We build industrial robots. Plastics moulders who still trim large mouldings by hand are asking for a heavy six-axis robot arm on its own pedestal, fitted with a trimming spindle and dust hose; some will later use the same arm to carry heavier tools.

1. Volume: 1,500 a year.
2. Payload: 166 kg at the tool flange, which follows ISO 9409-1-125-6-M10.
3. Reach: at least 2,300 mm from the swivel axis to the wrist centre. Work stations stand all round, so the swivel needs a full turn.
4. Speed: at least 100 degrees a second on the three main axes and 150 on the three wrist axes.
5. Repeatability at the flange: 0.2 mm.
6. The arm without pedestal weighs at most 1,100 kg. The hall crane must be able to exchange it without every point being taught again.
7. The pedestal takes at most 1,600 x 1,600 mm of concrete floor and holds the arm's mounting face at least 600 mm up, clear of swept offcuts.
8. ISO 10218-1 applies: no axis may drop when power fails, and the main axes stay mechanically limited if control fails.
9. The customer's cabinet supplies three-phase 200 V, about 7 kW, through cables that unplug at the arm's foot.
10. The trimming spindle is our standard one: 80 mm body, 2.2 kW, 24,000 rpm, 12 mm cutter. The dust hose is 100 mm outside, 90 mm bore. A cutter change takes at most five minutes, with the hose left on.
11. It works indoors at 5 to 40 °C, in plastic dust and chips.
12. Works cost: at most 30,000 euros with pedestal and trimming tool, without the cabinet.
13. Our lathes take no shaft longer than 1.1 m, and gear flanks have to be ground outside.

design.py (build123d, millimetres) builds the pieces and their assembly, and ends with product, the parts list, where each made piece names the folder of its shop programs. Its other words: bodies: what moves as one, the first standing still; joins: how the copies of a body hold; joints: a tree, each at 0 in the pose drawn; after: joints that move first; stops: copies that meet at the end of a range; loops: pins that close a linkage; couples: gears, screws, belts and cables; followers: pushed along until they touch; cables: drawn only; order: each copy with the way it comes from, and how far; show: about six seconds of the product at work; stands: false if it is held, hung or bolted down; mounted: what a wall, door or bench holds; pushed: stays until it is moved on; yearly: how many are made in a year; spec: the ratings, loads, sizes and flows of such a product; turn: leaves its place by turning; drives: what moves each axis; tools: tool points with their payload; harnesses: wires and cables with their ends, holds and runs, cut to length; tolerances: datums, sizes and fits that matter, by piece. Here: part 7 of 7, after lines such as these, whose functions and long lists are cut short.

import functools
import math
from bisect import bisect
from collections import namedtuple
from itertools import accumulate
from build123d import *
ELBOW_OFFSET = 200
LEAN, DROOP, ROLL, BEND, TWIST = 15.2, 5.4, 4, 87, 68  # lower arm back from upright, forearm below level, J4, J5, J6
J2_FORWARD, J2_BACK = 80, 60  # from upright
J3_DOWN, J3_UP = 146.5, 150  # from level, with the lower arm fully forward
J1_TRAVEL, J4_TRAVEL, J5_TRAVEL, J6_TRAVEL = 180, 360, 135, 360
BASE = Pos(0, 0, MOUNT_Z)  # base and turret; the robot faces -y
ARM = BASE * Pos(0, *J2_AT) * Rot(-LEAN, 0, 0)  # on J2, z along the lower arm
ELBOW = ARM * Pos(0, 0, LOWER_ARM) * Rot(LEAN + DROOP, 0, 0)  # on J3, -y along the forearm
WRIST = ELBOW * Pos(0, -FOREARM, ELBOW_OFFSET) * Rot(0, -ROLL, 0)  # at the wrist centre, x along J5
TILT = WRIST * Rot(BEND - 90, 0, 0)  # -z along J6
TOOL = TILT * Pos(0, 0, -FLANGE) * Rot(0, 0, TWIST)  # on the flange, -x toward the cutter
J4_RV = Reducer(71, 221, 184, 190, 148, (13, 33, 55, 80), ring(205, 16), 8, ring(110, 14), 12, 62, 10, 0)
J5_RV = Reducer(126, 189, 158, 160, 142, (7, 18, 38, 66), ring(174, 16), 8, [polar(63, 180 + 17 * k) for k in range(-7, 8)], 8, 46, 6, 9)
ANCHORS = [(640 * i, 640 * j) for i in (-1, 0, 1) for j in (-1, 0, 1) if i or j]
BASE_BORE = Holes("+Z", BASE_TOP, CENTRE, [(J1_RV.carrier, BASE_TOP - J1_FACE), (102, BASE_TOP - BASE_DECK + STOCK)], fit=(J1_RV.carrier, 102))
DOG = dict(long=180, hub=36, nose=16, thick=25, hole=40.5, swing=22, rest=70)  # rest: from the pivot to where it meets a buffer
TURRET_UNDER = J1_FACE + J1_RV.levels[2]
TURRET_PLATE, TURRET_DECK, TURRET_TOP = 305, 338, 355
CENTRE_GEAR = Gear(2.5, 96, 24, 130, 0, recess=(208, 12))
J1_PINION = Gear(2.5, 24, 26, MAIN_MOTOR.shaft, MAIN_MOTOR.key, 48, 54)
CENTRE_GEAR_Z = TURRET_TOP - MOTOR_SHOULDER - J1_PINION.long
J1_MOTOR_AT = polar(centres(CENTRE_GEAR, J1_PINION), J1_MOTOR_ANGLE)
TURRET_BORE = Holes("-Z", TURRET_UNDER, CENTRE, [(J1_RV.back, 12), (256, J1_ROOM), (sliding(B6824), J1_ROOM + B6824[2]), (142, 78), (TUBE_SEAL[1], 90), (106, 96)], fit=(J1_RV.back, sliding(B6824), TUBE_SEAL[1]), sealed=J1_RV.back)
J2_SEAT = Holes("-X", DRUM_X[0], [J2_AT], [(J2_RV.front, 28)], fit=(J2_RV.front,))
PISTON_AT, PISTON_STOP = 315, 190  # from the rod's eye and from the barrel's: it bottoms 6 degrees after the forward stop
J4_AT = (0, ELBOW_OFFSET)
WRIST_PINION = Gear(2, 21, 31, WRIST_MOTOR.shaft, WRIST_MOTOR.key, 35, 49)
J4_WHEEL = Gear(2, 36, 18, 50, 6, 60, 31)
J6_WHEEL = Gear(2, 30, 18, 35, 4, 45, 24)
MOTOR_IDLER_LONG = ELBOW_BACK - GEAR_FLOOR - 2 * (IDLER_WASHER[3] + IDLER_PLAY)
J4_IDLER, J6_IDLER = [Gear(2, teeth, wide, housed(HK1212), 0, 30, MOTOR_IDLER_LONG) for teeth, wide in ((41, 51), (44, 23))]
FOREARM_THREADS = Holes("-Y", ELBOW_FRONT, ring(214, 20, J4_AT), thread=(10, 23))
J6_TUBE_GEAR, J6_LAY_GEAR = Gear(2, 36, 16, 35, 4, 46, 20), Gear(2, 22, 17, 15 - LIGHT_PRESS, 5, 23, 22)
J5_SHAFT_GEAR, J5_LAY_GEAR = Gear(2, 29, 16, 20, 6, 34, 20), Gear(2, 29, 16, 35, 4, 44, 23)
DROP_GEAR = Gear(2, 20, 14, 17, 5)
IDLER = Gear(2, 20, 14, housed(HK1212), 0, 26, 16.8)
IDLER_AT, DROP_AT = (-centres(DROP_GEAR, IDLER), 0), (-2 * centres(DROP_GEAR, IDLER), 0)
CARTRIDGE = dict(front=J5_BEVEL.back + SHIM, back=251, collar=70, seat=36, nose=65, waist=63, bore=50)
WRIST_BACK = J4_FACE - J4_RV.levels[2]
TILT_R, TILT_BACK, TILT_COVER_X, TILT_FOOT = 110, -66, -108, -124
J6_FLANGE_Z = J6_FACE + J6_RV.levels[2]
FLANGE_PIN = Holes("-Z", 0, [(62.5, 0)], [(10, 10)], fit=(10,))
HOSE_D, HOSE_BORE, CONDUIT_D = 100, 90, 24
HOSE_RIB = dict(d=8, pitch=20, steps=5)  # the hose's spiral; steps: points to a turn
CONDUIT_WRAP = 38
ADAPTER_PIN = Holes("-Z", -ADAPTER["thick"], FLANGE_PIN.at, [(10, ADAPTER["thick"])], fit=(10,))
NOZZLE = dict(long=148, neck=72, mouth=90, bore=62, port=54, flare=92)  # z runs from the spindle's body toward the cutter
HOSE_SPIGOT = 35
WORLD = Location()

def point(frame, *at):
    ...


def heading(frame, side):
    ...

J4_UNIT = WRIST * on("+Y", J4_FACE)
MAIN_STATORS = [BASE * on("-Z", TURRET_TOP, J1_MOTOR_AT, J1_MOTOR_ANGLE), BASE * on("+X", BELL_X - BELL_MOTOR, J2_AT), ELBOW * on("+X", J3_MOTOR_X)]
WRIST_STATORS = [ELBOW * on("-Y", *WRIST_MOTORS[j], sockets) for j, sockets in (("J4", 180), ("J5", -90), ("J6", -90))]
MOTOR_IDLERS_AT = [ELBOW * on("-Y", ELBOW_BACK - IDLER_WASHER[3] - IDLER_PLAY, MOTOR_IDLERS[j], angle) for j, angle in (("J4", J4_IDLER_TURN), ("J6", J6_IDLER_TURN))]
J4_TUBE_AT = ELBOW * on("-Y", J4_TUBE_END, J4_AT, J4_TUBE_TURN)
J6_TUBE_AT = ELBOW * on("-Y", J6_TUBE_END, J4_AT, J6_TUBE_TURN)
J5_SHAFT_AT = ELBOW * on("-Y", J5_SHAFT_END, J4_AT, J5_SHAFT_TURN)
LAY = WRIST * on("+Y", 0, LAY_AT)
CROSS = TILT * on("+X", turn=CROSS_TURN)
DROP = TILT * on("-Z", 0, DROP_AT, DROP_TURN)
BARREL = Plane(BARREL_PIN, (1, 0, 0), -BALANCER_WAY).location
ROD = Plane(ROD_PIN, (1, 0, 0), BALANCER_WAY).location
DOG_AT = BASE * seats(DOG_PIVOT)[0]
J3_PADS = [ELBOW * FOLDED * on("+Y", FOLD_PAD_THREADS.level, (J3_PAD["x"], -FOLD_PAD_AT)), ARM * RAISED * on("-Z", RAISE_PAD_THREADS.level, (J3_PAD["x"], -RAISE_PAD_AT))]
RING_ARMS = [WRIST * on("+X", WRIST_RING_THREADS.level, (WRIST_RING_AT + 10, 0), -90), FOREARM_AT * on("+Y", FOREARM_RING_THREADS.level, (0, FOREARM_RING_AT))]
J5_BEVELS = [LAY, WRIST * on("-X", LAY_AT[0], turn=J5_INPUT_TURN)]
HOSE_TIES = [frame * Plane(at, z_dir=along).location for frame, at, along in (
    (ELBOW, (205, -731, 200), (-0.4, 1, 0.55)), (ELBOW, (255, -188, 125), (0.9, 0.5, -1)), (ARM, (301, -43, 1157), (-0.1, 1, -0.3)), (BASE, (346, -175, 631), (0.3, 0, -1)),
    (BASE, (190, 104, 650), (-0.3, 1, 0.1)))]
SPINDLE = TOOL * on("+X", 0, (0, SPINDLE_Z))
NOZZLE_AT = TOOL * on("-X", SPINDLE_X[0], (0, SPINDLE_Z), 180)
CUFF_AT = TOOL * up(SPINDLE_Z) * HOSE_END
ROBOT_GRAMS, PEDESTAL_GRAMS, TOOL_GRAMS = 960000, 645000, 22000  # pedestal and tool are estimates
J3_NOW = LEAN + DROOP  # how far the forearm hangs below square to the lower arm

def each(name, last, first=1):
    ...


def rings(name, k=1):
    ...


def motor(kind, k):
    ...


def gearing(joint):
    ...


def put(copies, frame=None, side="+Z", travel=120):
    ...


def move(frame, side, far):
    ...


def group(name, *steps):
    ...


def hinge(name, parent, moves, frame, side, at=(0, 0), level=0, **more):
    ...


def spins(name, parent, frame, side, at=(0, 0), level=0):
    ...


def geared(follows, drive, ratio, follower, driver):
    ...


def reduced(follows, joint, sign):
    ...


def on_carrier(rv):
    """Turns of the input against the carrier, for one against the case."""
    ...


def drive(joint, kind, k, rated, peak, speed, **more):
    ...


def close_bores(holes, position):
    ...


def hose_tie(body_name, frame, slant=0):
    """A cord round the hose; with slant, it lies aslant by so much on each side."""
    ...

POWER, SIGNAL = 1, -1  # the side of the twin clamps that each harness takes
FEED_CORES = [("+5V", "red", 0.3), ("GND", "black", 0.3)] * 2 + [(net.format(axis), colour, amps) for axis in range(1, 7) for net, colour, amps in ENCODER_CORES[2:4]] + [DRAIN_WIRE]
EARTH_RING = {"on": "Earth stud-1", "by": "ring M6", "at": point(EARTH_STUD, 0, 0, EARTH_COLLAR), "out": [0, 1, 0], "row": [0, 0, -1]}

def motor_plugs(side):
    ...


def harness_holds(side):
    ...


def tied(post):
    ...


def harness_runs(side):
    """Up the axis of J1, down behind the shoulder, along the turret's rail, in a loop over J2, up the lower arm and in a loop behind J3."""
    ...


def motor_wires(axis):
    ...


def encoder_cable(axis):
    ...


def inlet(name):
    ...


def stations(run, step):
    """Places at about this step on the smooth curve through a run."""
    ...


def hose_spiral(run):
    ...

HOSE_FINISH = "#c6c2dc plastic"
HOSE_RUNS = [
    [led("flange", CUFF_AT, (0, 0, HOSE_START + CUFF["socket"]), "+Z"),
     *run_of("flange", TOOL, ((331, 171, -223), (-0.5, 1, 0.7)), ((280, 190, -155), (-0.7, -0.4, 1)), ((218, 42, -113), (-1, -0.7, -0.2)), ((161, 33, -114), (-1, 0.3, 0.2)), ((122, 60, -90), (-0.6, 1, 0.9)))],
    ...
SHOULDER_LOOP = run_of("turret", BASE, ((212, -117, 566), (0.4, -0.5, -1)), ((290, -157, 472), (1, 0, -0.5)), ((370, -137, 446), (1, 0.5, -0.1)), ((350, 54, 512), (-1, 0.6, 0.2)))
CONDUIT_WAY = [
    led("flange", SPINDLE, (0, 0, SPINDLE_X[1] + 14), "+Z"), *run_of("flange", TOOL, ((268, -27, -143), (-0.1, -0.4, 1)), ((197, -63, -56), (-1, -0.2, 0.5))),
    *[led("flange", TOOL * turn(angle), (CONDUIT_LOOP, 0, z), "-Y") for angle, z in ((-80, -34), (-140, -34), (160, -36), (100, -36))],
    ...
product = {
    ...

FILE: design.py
    "joints": [
        hinge("J1", "base", "turret", BASE, "+Z", level=TURRET_UNDER - 35, range=[-J1_TRAVEL, J1_TRAVEL]),
        hinge("J2", "turret", "lower arm", ARM, "+X", range=[LEAN - J2_BACK, LEAN + J2_FORWARD]),
        hinge("J3", "lower arm", "elbow", ELBOW, "+X", range=[-J3_UP - J2_FORWARD - J3_NOW, J3_DOWN - J2_FORWARD - J3_NOW]),
        hinge("J4", "elbow", "wrist", WRIST, "+Y", level=WRIST_BACK, range=[ROLL - J4_TRAVEL, ROLL + J4_TRAVEL]),
        hinge("J5", "wrist", "tilt housing", WRIST, "+X", range=[-J5_TRAVEL - BEND, J5_TRAVEL - BEND]),
        hinge("J6", "tilt housing", "flange", TILT, "+Z", level=J6_FLANGE_Z, range=[-J6_TRAVEL - TWIST, J6_TRAVEL - TWIST]),
        spins("spindle", "flange", SPINDLE, "+Z"),
        hinge("stop dog", "base", "stop dog", DOG_AT, "+Z", level=DOG["thick"] / 2, range=[-DOG["swing"], DOG["swing"]]),
        # The gas pushes rod and barrel apart with 24 to 31 kN, and so carries up to 6.2 kN m of J2; a gas spring has no place under "springs"
        hinge("balancer swing", "lower arm", "balancer barrel", BARREL, "+X", range=[-29, 15]),
        {"name": "balancer stroke", "type": "slide", "on": "balancer barrel", "moves": "balancer rod", "at": point(ROD, 0, 0, PISTON_AT), "axis": heading(ROD, "+Z"), "range": [-8, 194]},
        spins("J1 input", "turret", BASE, "+Z", level=CENTRE_GEAR_Z),
        spins("J1 rotor", "turret", BASE, "+Z", J1_MOTOR_AT, TURRET_TOP),
        spins("J2 rotor", "turret", MAIN_STATORS[1], "+Z"),
        spins("J3 rotor", "elbow", MAIN_STATORS[2], "+Z"),
        spins("J4 tube", "wrist", ELBOW, "+Y", J4_AT),
        spins("J4 idler", "elbow", MOTOR_IDLERS_AT[0], "-Z", level=MOTOR_IDLER_LONG / 2),
        spins("J4 rotor", "elbow", WRIST_STATORS[0], "-Z"),
        spins("J5 input", "tilt housing", WRIST, "+X"),
        spins("lay tube", "wrist", LAY, "+Z", level=CARTRIDGE["back"]),
        spins("J5 shaft", "wrist", WRIST, "+Y", level=CARTRIDGE["back"]),
        spins("J6 input", "tilt housing", TILT, "+Z", level=J6_FLANGE_Z),
        spins("idler", "tilt housing", TILT, "+Z", IDLER_AT, TILT_FOOT + 8),
        spins("drop shaft", "tilt housing", TILT, "+Z", DROP_AT, TILT_FOOT),
        spins("cross shaft", "tilt housing", TILT, "+X"),
        spins("lay shaft", "wrist", LAY, "+Z", level=CARTRIDGE["back"]),
        spins("J6 tube", "elbow", ELBOW, "+Y", J4_AT),
        spins("J6 idler", "elbow", MOTOR_IDLERS_AT[1], "-Z", level=MOTOR_IDLER_LONG / 2),
        spins("J6 rotor", "elbow", WRIST_STATORS[2], "-Z"),
    ],
    "stops": [{"joint": "stop dog", "at": s * DOG["swing"], "between": ["Stop dog-1", f"J1 stop buffer-{k}"]} for k, s in ((1, 1), (2, -1))],
    "followers": [{"joint": "stop dog", "between": ["Stop dog-1", "J1 stop buffer-3"], "pushed": True}],
    "loops": [
        {"between": ["balancer rod", "turret"], "at": point(ROD, 0, 0, 0), "axis": [1, 0, 0]},
    ],
    # The J5 train also turns with J4, and the J6 train with J4 and J5; the controller allows for it. Each couple follows one drive only
    "couples": [
        reduced("J1 input", "J1", -1),
        geared("J1 rotor", "J1 input", -CENTRE_GEAR.teeth / J1_PINION.teeth, "J1 pinion-1", "Centre gear-1"),
        reduced("J2 rotor", "J2", 1),
        reduced("J3 rotor", "J3", -1),
        reduced("J4 tube", "J4", -1),
        geared("J4 idler", "J4 tube", -J4_WHEEL.teeth / J4_IDLER.teeth * on_carrier(J4_RV), "J4 motor idler gear-1", "J4 gear-1"),
        geared("J4 rotor", "J4 idler", -J4_IDLER.teeth / WRIST_PINION.teeth, "Wrist pinion-1", "J4 motor idler gear-1"),
        reduced("J5 input", "J5", -1),
        geared("lay tube", "J5 input", on_carrier(J5_RV), "J5 bevel gear-1", "J5 bevel gear-2"),
        geared("J5 shaft", "lay tube", -J5_LAY_GEAR.teeth / J5_SHAFT_GEAR.teeth, "J5 shaft gear-1", "J5 lay gear-1"),
        reduced("J6 input", "J6", 1),
        geared("idler", "J6 input", -DROP_GEAR.teeth / IDLER.teeth, "Idler gear-1", "J6 input gear-1"),
        geared("drop shaft", "idler", -IDLER.teeth / DROP_GEAR.teeth, "Drop shaft-1", "Idler gear-1"),
        geared("cross shaft", "drop shaft", 1, "J6 bevel gear-3", "J6 bevel gear-4"),
        geared("lay shaft", "cross shaft", 1, "J6 bevel gear-1", "J6 bevel gear-2"),
        geared("J6 tube", "lay shaft", -J6_LAY_GEAR.teeth / J6_TUBE_GEAR.teeth, "J6 tube gear-1", "J6 lay gear-1"),
        geared("J6 idler", "J6 tube", -J6_WHEEL.teeth / J6_IDLER.teeth, "J6 motor idler gear-1", "J6 gear-1"),
        geared("J6 rotor", "J6 idler", -J6_IDLER.teeth / WRIST_PINION.teeth, "Wrist pinion-2", "J6 motor idler gear-1"),
    ],
    # Rated: no more than motor torque x ratio x 0.85, and than the reducer's rating. Peak: about 2.5 times that. With the balancer, J2 holds 4,750 N m at most.
    "drives": [
        drive("J1", "Main", 1, 3900, 9800, 125),
        drive("J2", "Main", 2, 4880, 12200, 115),
        drive("J3", "Main", 3, 3720, 9300, 121),
        drive("J4", "Wrist", 1, 951, 2400, 180),
        drive("J5", "Wrist", 2, 951, 2400, 173, **{"with": "J4"}),
        drive("J6", "Wrist", 3, 490, 1200, 260, **{"with": "J5"}),
        {"joint": "spindle", "by": ["Spindle motor-1", "Spindle rotor-1"], "rated": 0.87, "peak": 1.3, "speed": 144000},
    ],
    "tools": [{"on": "Tool flange-1", "at": point(TOOL, 0, 0, 0), "payload_kg": 166}],
    # The controller's cabinet is left out; its two cables plug into the base sockets.
    # Motors: 200 V three-phase from six servo amplifiers, rated 33 A for J1 to J3 and 12 A for J4 to J6, fused and watched in the cabinet; base socket, harness Power.
    # Brakes: 24 V, 1 A each, from the controller's brake outputs; same socket and harness. The stop button on the cabinet cuts amplifiers and brakes.
    # Encoders: 5 V, 0.1 A each, and one RS-485 pair each; signal socket, harness Encoder feed, battery board, harness Encoders.
    # Screens: each drain wire goes to the board's SHIELD net, which the standoffs bond to the base, and on through the feed to the cabinet's earth.
    # Back-up: three 3.6 V lithium cells on the battery board, one for two encoders.
    # Spindle: 220 V, 8 A, from its own inverter, through the spindle socket at the foot and the metal conduit beside the dust hose.
    # The inverter stands by the cabinet, and is fed from its 200 V through a 5 kVA transformer; both are left out.
    # The stop button cuts this feed too, by a contactor ahead of the transformer, which is also left out.
    "harnesses": [
        {"name": "Power", "after": "Strap screw-1", "ends": {"inlet": inlet("power"), "earth": EARTH_RING, **motor_plugs(POWER)}, "holds": harness_holds(POWER),
         "runs": [["inlet", 148, "tie"], ["inlet", 190, "earth"], *harness_runs(POWER)],
         "wires": [["PE", "inlet.37", "earth.1", "10 mm2 PTFE green-yellow flex 600 V", 0], *[wire for axis in range(1, 7) for wire in motor_wires(axis)]]},
        {"name": "Encoders", "after": "Strap screw-1",
         "ends": {**{f"board{axis}": {"board": "Battery board-1", "ref": f"J{axis}", "keyed": "numbered sleeve"} for axis in range(1, 7)}, **motor_plugs(SIGNAL)}, "holds": harness_holds(SIGNAL),
         "runs": [*[[f"board{axis}", 300, "tie"] for axis in range(1, 7)], *harness_runs(SIGNAL)], "cables": [encoder_cable(axis) for axis in range(1, 7)]},
        {"name": "Encoder feed", "after": "Strap screw-1", "ends": {"inlet": inlet("signal"), "board": {"board": "Battery board-1", "ref": "J7"}},
         "holds": {"rear": tied(2), "front": tied(3)}, "runs": [{"via": ["inlet", 200, "rear", 545, point(BASE, -160, 0, 90), "front", 245, "board"], "cover": "braid"}],
         "cables": [{"kind": "8x2x0.25 screened twisted-pair cable", "d": 9, "from": "inlet", "to": "board",
                     "cores": [[net, str(pin), str(pin), colour, amps] for pin, (net, colour, amps) in enumerate(FEED_CORES, 1)]}]},
    ],
    # The dust hose and the spindle's conduit with its cores U, V, W and PE are only drawn
    "cables": [
        {"d": HOSE_D, "finish": HOSE_FINISH, "through": [station for run in HOSE_RUNS for station in stations(run, HOSE_D / 2)]},
        *[{"d": HOSE_RIB["d"], "finish": HOSE_FINISH, "through": hose_spiral(run)} for run in HOSE_RUNS],
        {"d": CONDUIT_D, "finish": "stainless steel", "through": CONDUIT_WAY},
        {"d": CONDUIT_WRAP, "finish": "aluminium", "through": SHOULDER_LOOP},  # a foil sleeve against chafing
        *map(hose_tie, ("elbow", "elbow", "lower arm", "turret", "turret"), HOSE_TIES),
        hose_tie("turret", BASE * Plane((333, -170, 666), x_dir=(0, 1, -0.2), z_dir=(0.4, -0.2, -1)).location, 30),
    ],
    "order": [
        put("Floor plate-1"),
        put("Column wall-1", WORLD, "+Z"),
        put("Column wall-2", WORLD, "+X"),
        put("Column wall-3", WORLD, "+Y"),
        put("Column wall-4", WORLD, "-X"),
        put("Top plate-1", WORLD, "+Z"),
        put("Seat plate-1", WORLD, "+Z"),
        put(["Foot round pin-1", "Foot diamond pin-1"], WORLD, "+Z"),
        put(each("Anchor stud", 8), WORLD, "+Z"),
        put(each("Anchor washer", 8), WORLD, "+Z"),
        put(each("Anchor nut", 8), WORLD, "+Z"),
        group("turret",
              put("Turret-1"),
              put("Cable tube seal-1", BASE, "-Z"),
              put("J1 stop buffer-3", BASE, "-Z")),
        group("battery lid",
              put("Battery lid-1"),
              put(each("Board standoff", 4), BASE, "+Y"),
              put(each("Board screw", 8, 5), BASE, "-Y"),
              put("Battery board-1", BASE, "+Y"),
              put(each("Board screw", 4), BASE, "+Y")),
        group("base clamp",
              put("Base bracket-1"),
              put("Trunk clamp-2", BASE, "+X"),
              put(each("Swivel clamp screw", 2), BASE, "+X")),
        group("swivel",
              put(gearing("J1")),
              put("Centre gear-1", BASE, "+Z"),
              put(each("Centre gear screw", 6), BASE, "+Z"),
              put(rings("Centre gear bearing"), BASE, "+Z"),
              put("@turret", BASE, "+Z"),
              put(each("J1 case screw", 16), BASE, "-Z"),
              put("Base-1", BASE, "-Z"),
              put(each("J1 carrier screw", 12), BASE, "-Z", 250),
              put("Cable tube-1", BASE, "-Z", 400),
              put(each("Cable tube screw", 4), BASE, "-Z", 200),
              put("Cable tube bush-1", BASE, "+Z"),
              put("Cable tube bush-2", BASE, "-Z", 200),
              put("J1 drain plug-1", BASE, "-X"),
              put("@base clamp", BASE, "-Z", 200),
              put(each("Base bracket screw", 2), BASE, "-Z", 200),
              put(each("Tie post", 4), BASE, "-Z", 200),
              put("Earth stud-1", BASE, "-Z", 200)),
        put("@swivel", BASE, "+Z"),
        put(each("Foot washer", 8), BASE, "+Z", 40),
        put(each("Foot screw", 8), BASE, "+Z", 80),
        put(each("Eye bolt", 4), BASE, "+Z", 60),
        put("Stop block-1", BASE, "+Y", 200),
        put(each("Stop block screw", 4), BASE, "+Z"),
        put(each("J1 stop buffer", 2), BASE, "+Z"),
        put("Stop dog-1", BASE, "+Y", 220),
        put("Dog sleeve-1", BASE, "+Z"),
        put("Dog washer-1", BASE, "+Z"),
        put("Dog screw-1", BASE, "+Z"),
        put(each("J1 grease plug", 2), BASE, "+Z"),
        group("J1 motor",
              put(motor("Main", 1)),
              put("J1 pinion-1", BASE, "-Z"),
              put("J1 end plate-1", BASE, "-Z"),
              put("J1 pinion screw-1", BASE, "-Z")),
        put("@J1 motor", BASE, "+Z"),
        put(each("Main motor screw", 4), BASE, "+Z", 250),
        put(gearing("J2"), BASE, "-X", 250),
        group("bell",
              put("Shoulder bell-1"),
              put("Input seal-1", BASE, "-X")),
        put("@bell", BASE, "-X"),
        put(each("J2 case screw", 16), BASE, "-X", 160),
        put(each("J2 grease plug", 2), BASE, "-X"),
        put(motor("Main", 2), BASE, "-X"),
        put(each("Main motor screw", 8, 5), BASE, "-X", 250),
        put("Input gear screw-1", BASE, "+X", 200),
        put("Arm bracket-2", BASE, "+X"),
        put(each("Arm bracket screw", 4, 3), BASE, "+X"),
        put("Trunk clamp-3", BASE, "+X"),
        put(each("Swivel clamp screw", 4, 3), BASE, "+X"),
        {**put("Lower arm-1"), "path": [move(BASE, "+X", 7), move(ARM, "+Z", 600)]},
        put(each("J2 carrier screw", 14), BASE, "+X", 90),
        put("J2 stop buffer-1", BASE, "-X", 45),
        put("Access plug-1", BASE, "+X", 30),
        {**put("Shoulder cover-1"), "path": [move(BASE, "+X", 2), move(ARM, "-Z", 25), move(ARM, "-Y", 400)]},
        put(each("Shoulder cover screw", 4), BASE, "+X", 40),
        put("Cover plug-1", BASE, "+X", 20),
        put("J3 stop buffer-2", J3_PADS[1], "+Z", 60),
        put(each("J3 buffer screw", 4, 3), J3_PADS[1], "+Z", 60),
        group("balancer",
              put(["Balancer barrel-1", "Balancer rod-1", "Balancer eye-1"]),
              put(rings("Eye bearing"), BASE, "+X"),
              put(rings("Eye bearing", 2), BASE, "+X"),
              put(each("Eye circlip", 2), BASE, "+X"),
              put(each("Pin spacer", 2), BASE, "-X")),
        {**put("@balancer", BARREL * Rot(-22, 0, 0), "+Z", 560), "turn": {"at": point(BARREL, 0, 0, 0), "axis": [1, 0, 0], "angle": -22}},
        put(each("Balancer pin", 2), BASE, "+X", 140),
        put(each("Pin cap", 2), BASE, "+X"),
        put(each("Pin cap screw", 12), BASE, "+X"),
        put(each("Grease nipple", 2), BASE, "+X"),
        group("J4 tube",
              put("J4 drive tube-1"),
              put("J4 seal track ring-1", ELBOW, "+Y"),
              put(rings("J4 tube bearing"), ELBOW, "+Y"),
              put("J4 tube key-1", J4_TUBE_AT, "+X", 20)),
        group("J6 tube",
              put("J6 drive tube-1"),
              put("Steady bearing-1", ELBOW, "+Y"),
              put("Steady bearing-2", ELBOW, "-Y"),
              put("J5 shaft seal-1", ELBOW, "+Y"),
              put("J5 shaft seal-2", ELBOW, "-Y"),
              put("J6 tube key-1", J6_TUBE_AT, "+X", 20),
              put("J6 gear-1", ELBOW, "+Y")),
        group("J5 shaft",
              put("J5 drive shaft-1"),
              put("J5 shaft circlip-1", ELBOW, "+Y"),
              put("J5 shaft key-1", J5_SHAFT_AT, "+X", 20),
              put("J5 coupling-1", ELBOW, "+Y")),
        group("J4 idler",
              put("J4 motor idler gear-1"),
              put("Idler needle bearing-2", ELBOW, "+Y"),
              put("Idler needle bearing-3", ELBOW, "-Y")),
        group("J6 idler",
              put("J6 motor idler gear-1"),
              put("Idler needle bearing-4", ELBOW, "+Y"),
              put("Idler needle bearing-5", ELBOW, "-Y")),
        group("J4 motor",
              put(motor("Wrist", 1)),
              put("Wrist pinion-1", ELBOW, "-Y"),
              put("Wrist end plate-1", ELBOW, "-Y"),
              put("Wrist pinion screw-1", ELBOW, "-Y")),
        group("J6 motor",
              put(motor("Wrist", 3)),
              put("Wrist pinion-2", ELBOW, "-Y"),
              put("Wrist end plate-2", ELBOW, "-Y"),
              put("Wrist pinion screw-2", ELBOW, "-Y")),
        group("elbow",
              put("Elbow housing-1"),
              put(gearing("J3"), ELBOW, "+X", 150),
              put(each("J3 case screw", 16), ELBOW, "+X"),
              put("Input seal-2", ELBOW, "-X"),
              put(each("J3 grease plug", 2), ELBOW, "-X"),
              put(motor("Main", 3), ELBOW, "-X"),
              put(each("Main motor screw", 12, 9), ELBOW, "-X", 250),
              put("Input gear screw-2", ELBOW, "+X", 160),
              put("J3 stop buffer-1", ELBOW, "+X"),
              put(each("J3 buffer screw", 2), J3_PADS[0], "+Z", 60),
              put("J4 tube seal-1", ELBOW, "+Y"),
              put("@J4 tube", ELBOW, "+Y", 1000),
              put("J4 bearing circlip-1", ELBOW, "+Y"),
              put("J4 gear-1", ELBOW, "+Y"),
              put("J4 tube circlip-1", ELBOW, "+Y"),
              put("Forearm-1", ELBOW, "-Y", 720),
              *[{**put(f"Forearm washer-{k + 1}"), "path": [move(ELBOW, "-Y", 50), move(ELBOW, (x, -700, z - ELBOW_OFFSET), 1000)]} for k, (x, z) in enumerate(FOREARM_THREADS.at)],
              put(each("Forearm screw", 20), ELBOW, "-Y", 50),
              put("Forearm seal-1", ELBOW, "-Y"),
              put("J4 tube key-2", J4_TUBE_AT, "+X", 20),
              put(gearing("J4"), ELBOW, "-Y"),
              put(each("J4 carrier screw", 14), ELBOW, "-Y"),
              put("@J6 tube", ELBOW, "+Y", 1100),
              put(rings("J6 tube front bearing"), ELBOW, "-Y"),
              put("J6 tube snap ring-1", ELBOW, "-Y"),
              put("J6 tube front seal-1", ELBOW, "-Y"),
              put("J6 tube circlip-1", ELBOW, "-Y"),
              put("J6 tube key-2", J6_TUBE_AT, "+X", 20),
              put("J6 tube gear-1", ELBOW, "-Y"),
              put("J6 tube circlip-2", ELBOW, "-Y"),
              put(each("Motor idler pin", 2), ELBOW, "+Y"),
              put(["Idler thrust washer-4", "Idler thrust washer-6"], ELBOW, "+Y"),
              put("@J4 idler", ELBOW, "+Y"),
              put("@J6 idler", ELBOW, "+Y"),
              put(["Idler thrust washer-3", "Idler thrust washer-5"], ELBOW, "+Y"),
              put(rings("J6 tube rear bearing"), ELBOW, "+Y"),
              put(each("Motor plate dowel", 2), ELBOW, "+Y"),
              put("Motor plate-1", ELBOW, "+Y"),
              put(each("Motor plate screw", 8), ELBOW, "+Y"),
              put("J6 tube rear seal-1", ELBOW, "+Y"),
              put(each("Gearbox grease plug", 2), ELBOW, "+Y"),
              put("Elbow bracket-1", ELBOW, "+X"),
              put(each("Elbow bracket screw", 2), ELBOW, "+Y"),
              put("@J5 shaft", ELBOW, "+Y", 1200),
              put("J5 shaft circlip-2", ELBOW, "-Y"),
              put("J5 shaft key-2", J5_SHAFT_AT, "+X", 20),
              put("J5 shaft gear-1", ELBOW, "-Y"),
              put("J5 shaft circlip-3", ELBOW, "-Y"),
              put(rings("J5 shaft bearing"), ELBOW, "-Y"),
              put("@J4 motor", ELBOW, "+Y", 200),
              put("@J6 motor", ELBOW, "+Y", 200),
              put(motor("Wrist", 2), ELBOW, "+Y", 250),
              put(each("Wrist motor screw", 12), ELBOW, "+Y", 250)),
        put("@elbow", ELBOW, "-X"),
        put(each("J3 carrier screw", 12), ARM, "+X", 150),
        put("Access plug-2", ARM, "+X"),
        put("Elbow cover-1", ARM, "+X"),
        put(each("Elbow cover screw", 5), ARM, "+X"),
        group("cartridge",
              put("Lay tube-1"),
              put(rings("Lay tube bearing"), LAY, "-Z"),
              put("Pinion cartridge-1", LAY, "+Z", 250),
              put(rings("Lay tube bearing", 2), LAY, "+Z"),
              put("J5 shim-1", LAY, "-Z"),
              put(each("Lay tube key", 2), LAY, "+X", 30),
              put("Cartridge retainer-1", LAY, "+Z"),
              put("J5 bevel gear-1", LAY, "-Z"),
              put("J5 lay gear-1", LAY, "+Z"),
              put("Lay tube circlip-1", LAY, "+Z"),
              put("Lay shaft needle bearing-1", LAY, "-Z"),
              put("Lay shaft-1", LAY, "+Z", 300),
              put(rings("Lay shaft bearing"), LAY, "+Z"),
              put("Lay shaft snap ring-1", LAY, "+Z"),
              put("J6 shim-1", LAY, "-Z"),
              {**put("Lay shaft key-1"), "path": [move(LAY, "+X", 4), move(LAY, "-Z", 40)]},
              put("Lay shaft key-2", LAY, "+X", 30),
              put("J6 bevel gear-1", LAY, "-Z"),
              put("J6 lay gear-1", LAY, "+Z"),
              put("Lay shaft circlip-1", LAY, "+Z")),
        group("drop shaft",
              put("Drop shaft-1"),
              put(rings("Drop shaft upper bearing"), TILT, "+Z"),
              put(rings("Drop shaft bearing"), TILT, "-Z"),
              put("J6 shim-4", TILT, "+Z"),
              put("Drop shaft key-1", DROP, "+X", 20),
              put("J6 bevel gear-4", TILT, "+Z")),
        group("idler",
              put("Idler gear-1"),
              put("Idler needle bearing-1", TILT, "-Z")),
        group("J6 reducer",
              put(gearing("J6")),
              put("J6 input gear-1", TILT, "+Z"),
              put("J6 input circlip-1", TILT, "+Z")),
        group("cross shaft",
              put("Cross shaft-1"),
              put("J6 shim-3", TILT, "-X"),
              put("Cross shaft key-1", CROSS, "+X", 20),
              put("J6 bevel gear-3", TILT, "-X")),
        group("wrist body",
              put("Wrist body-1"),
              put("J5 carrier pin-1", WRIST, "-X")),
        group("wrist",
              put("Tilt housing-1"),
              put(each("Tilt grease plug", 2), TILT, "-X", 30),
              put("@drop shaft", TILT, "-Z", 140),
              put("Idler pin-1", TILT, "-Z"),
              put("Idler thrust washer-2", TILT, "-Z"),
              put("@idler", TILT, "-Z"),
              put("Idler thrust washer-1", TILT, "-Z"),
              put("J6 housing dowel-1", TILT, "-Z"),
              put("J6 housing-1", TILT, "-Z"),
              put(each("J6 housing screw", 8), TILT, "-Z"),
              put("J6 drain plug-1", TILT, "-Y", 30),
              put("@J6 reducer", TILT, "-Z"),
              put(each("J6 case screw", 12), TILT, "-Z"),
              put("@cross shaft", TILT, "+X", 200),
              put(gearing("J5"), TILT, "+X", 200),
              put(each("J5 case screw", 16), TILT, "+X"),
              put("@wrist body", WRIST, "+X", 150),
              put(each("J5 carrier screw", 15), WRIST, "+X"),
              put("J5 shim-2", WRIST, "+X"),
              {**put("J5 input key-1"), "path": [move(J5_BEVELS[1], "+X", 3), move(WRIST, "+X", 120)]},
              put("J5 bevel gear-2", WRIST, "+X"),
              put("J6 shim-2", WRIST, "+X"),
              {**put("Cross shaft key-2"), "path": [move(CROSS, "+X", 4), move(CROSS, "+Z", 120)]},
              put("J6 bevel gear-2", WRIST, "+X"),
              put("@cartridge", WRIST, "+Y", 340),
              put(each("Retainer screw", 2), WRIST, "+Y"),
              put("Wrist grease plug-2", WRIST, "+X", 30),
              put("Wrist grease plug-3", WRIST, "-X", 30),
              put(rings("Cross shaft bearing"), WRIST, "+X"),
              put(rings("Cross shaft bearing", 2), TILT, "-X"),
              put("Wrist cover-1", WRIST, "+X"),
              put(each("Wrist cover screw", 6), WRIST, "+X"),
              put("Wrist grease plug-1", WRIST, "+X", 30),
              put("Cross shaft wave washer-1", TILT, "-X"),
              put("Tilt cover-1", TILT, "-X"),
              put(each("Tilt cover screw", 4), TILT, "-X"),
              put("Tool flange-1", TILT, "-Z"),
              put(each("Flange screw", 12), TILT, "-Z")),
        put("@wrist", WRIST, "-Y"),
        *[{**put(f"J4 case screw-{k + 1}"), "path": [move(J4_UNIT, "+Z", 50), move(J4_UNIT, (*at, 0), 400)]} for k, at in enumerate(J4_RV.case_holes)],
        put("Turret bracket-1", BASE, "+Y"),
        put(each("Turret bracket screw", 2), BASE, "+Z"),
        group("arm clamp",
              put("Arm bracket-1"),
              put(each("Clamp post", 2), ARM, "-X"),
              put("Harness clamp-5", ARM, "-X"),
              put(["Bracket clamp screw-2", "Bracket clamp screw-5"], ARM, "-X"),
              put("Conduit clip-4", ARM, "+X"),
              put("Short clip screw-4", ARM, "+X")),
        put("@arm clamp", ARM, "+X"),
        put(each("Arm bracket screw", 2), ARM, "+X"),
        put("Trunk clamp-1", BASE, "+X"),
        put(each("Harness clamp", 2), BASE, "+Z", 60),

        put([*each("Harness clamp", 4, 3), "Harness clamp-6"], ARM, "+X"),
        put("Conduit clip-5", BASE, "+X"),
        put(["Bracket clamp screw-1", "Clip screw-1"], BASE, "+X"),
        put(each("Clamp screw", 4), BASE, "+Z", 60),
        put("Strap post-1", ARM, "+X"),
        put(each("Hose strap", 2), ARM, "+X"),
        put(each("Clamp screw", 8, 5), ARM, "+X"),
        put(each("Bracket clamp screw", 4, 3), ARM, "+X"),
        put("Conduit clip-3", ARM, "+X"),
        put("Strap screw-1", ARM, "+X"),
        put("Conduit clip-6", ARM, "+Y", 30),
        put("Short clip screw-1", ARM, "+Y", 30),
        group("hood",
              put("Elbow hood-1"),
              put(each("Short clip screw", 3, 2), ELBOW, "+X", 30),
              put(each("Conduit clip", 8, 7), ELBOW, "-X", 30),
              put(each("Clip nut", 2), ELBOW, "-X", 30)),
        put("@hood", ELBOW, "+Z"),
        put(each("Hood screw", 3), ELBOW, "+X", 30),
        put("Harness guard-1", BASE, "+Z"),
        put(each("Guard screw", 2), BASE, "+Z"),
        put("Lid gasket-1", BASE, "-Y"),
        put("@battery lid", BASE, "-Y"),
        put(each("Lid screw", 6), BASE, "-Y"),
        group("connector panel",
              put("Connector panel-1"),
              put(["Base socket-1", "Signal socket-1"], BASE, "+Y"),
              put(each("Socket screw", 8), BASE, "+Y")),
        put("Lid gasket-2", BASE, "+Y"),
        put("@connector panel", BASE, "+Y"),
        put("Conduit clip-9", BASE, "+Y", 30),
        put(each("Lid screw", 12, 7), BASE, "+Y"),
        put("Spindle socket-1", BASE, "+Z"),
        group("wrist ring",
              put("Ring arm-1"),
              put("Hose ring-1", RING_ARMS[0], "+Z")),
        group("forearm ring",
              put("Ring arm-2"),
              put("Hose ring-2", RING_ARMS[1], "+Z")),
        put("@wrist ring", RING_ARMS[0], "+Z"),
        put("Conduit clip-1", RING_ARMS[0], "+Z", 30),
        put(each("Ring arm screw", 2), RING_ARMS[0], "+Z", 30),
        put("@forearm ring", RING_ARMS[1], "+Z"),
        put("Conduit clip-2", RING_ARMS[1], "+Z", 30),
        put(each("Ring arm screw", 4, 3), RING_ARMS[1], "+Z", 30),
        group("adapter",
              put("Tool adapter-1"),
              put("Adapter dowel-1", TOOL, "+Z")),
        put("@adapter", TOOL, "-Z"),
        put(each("Adapter screw", 6), TOOL, "-Z"),
        put("Changer master plate-1", TOOL, "-Z"),
        put(each("Changer screw", 6), TOOL, "-Z"),
        group("suction pipe",
              put("Suction pipe-1"),
              put("Pipe clamp-1", TOOL, "-X"),
              put("Pipe clamp-2", TOOL, "+X"),
              put("Pipe cap-1", TOOL, "-X"),
              put("Pipe bend-1", TOOL, "+X")),
        group("nozzle",
              put("Suction nozzle-1"),
              put("Nozzle insert-1", TOOL, "+Y", 20),
              put("Duct elbow-1", TOOL, "-Y")),
        group("tool",
              put(["Changer tool plate-1", "Changer lock body-1"]),
              put("Spindle holder-1", TOOL, "-Z"),
              put(each("Holder screw", 4), TOOL, "-Z", 160),
              put(["Spindle motor-1", "Spindle rotor-1", "Collet clamp-1"], TOOL, "-Z"),
              put("Spindle cap-1", TOOL, "-Z"),
              put(each("Spindle cap screw", 4), TOOL, "-Z"),
              put("Pipe carrier-1", TOOL, "-Z"),
              put(each("Carrier screw", 4), TOOL, "-Z"),
              put("@suction pipe", TOOL, "+Z", 40),
              put(each("Pipe clamp screw", 2), TOOL, "-Z")),
        put("@tool", TOOL, "-Z"),
        group("hose end",
              put("Hose cuff-1"),
              put("Hose clip-1", TOOL, "-Y")),
        put("@hose end", TOOL, "+Y"),
        put("Cutter-1", TOOL, "-X"),
        put("@nozzle", TOOL, "-X", 160),
        put("Nozzle set screw-1", TOOL, "+Y", 20),
    ],
    "show": [
        {"move": {"J1": -35, "J2": 45, "J3": -15, "J4": 0, "J5": -30, "J6": 40}, "seconds": 1.5},
        {"move": {"J1": -15, "J2": 55, "J3": -30, "J4": 25, "J5": -45, "J6": 0, "spindle": 1440}, "seconds": 1.2},
        {"move": {"J1": 15, "J2": 72, "J3": -55, "J4": -25, "J5": -20, "J6": -45, "spindle": 2880}, "seconds": 1.5},
        {"move": {"J1": 0, "J2": 0, "J3": 0, "J4": 0, "J5": 0, "J6": 0, "spindle": 3600}, "seconds": 1.8},
    ],
    "stands": False,
    "mounted": ["Floor plate-1", *each("Anchor stud", len(ANCHORS))],  # the studs go on 170 into the concrete, in resin; they are drawn to the floor
    "spec": {"grams": ROBOT_GRAMS + PEDESTAL_GRAMS + TOOL_GRAMS, "volts": 200, "watts": 7000, "mates": [["Tool flange-1", "PCD 125"]],
             "flows": [{"of": "air", "in": point(NOZZLE_AT, 20, 0, NOZZLE["long"] - 8), "out": point(CUFF_AT, 0, 0, HOSE_SPIGOT - 8), "bore": 30}]},
    "tolerances": {
        "Base": {"features": close_bores(BASE_BORE, 0.1)},
        "Turret": {"features": close_bores(TURRET_BORE, 0.1) + close_bores(J2_SEAT, 0.1)},
        "Tool flange": {"features": close_bores(FLANGE_PIN, 0.03)},
        "Tool adapter": {"features": close_bores(ADAPTER_PIN, 0.03)},
        "together": [["Elbow housing", "Motor plate"], ["Tilt housing", "J6 housing"]],
    },
}
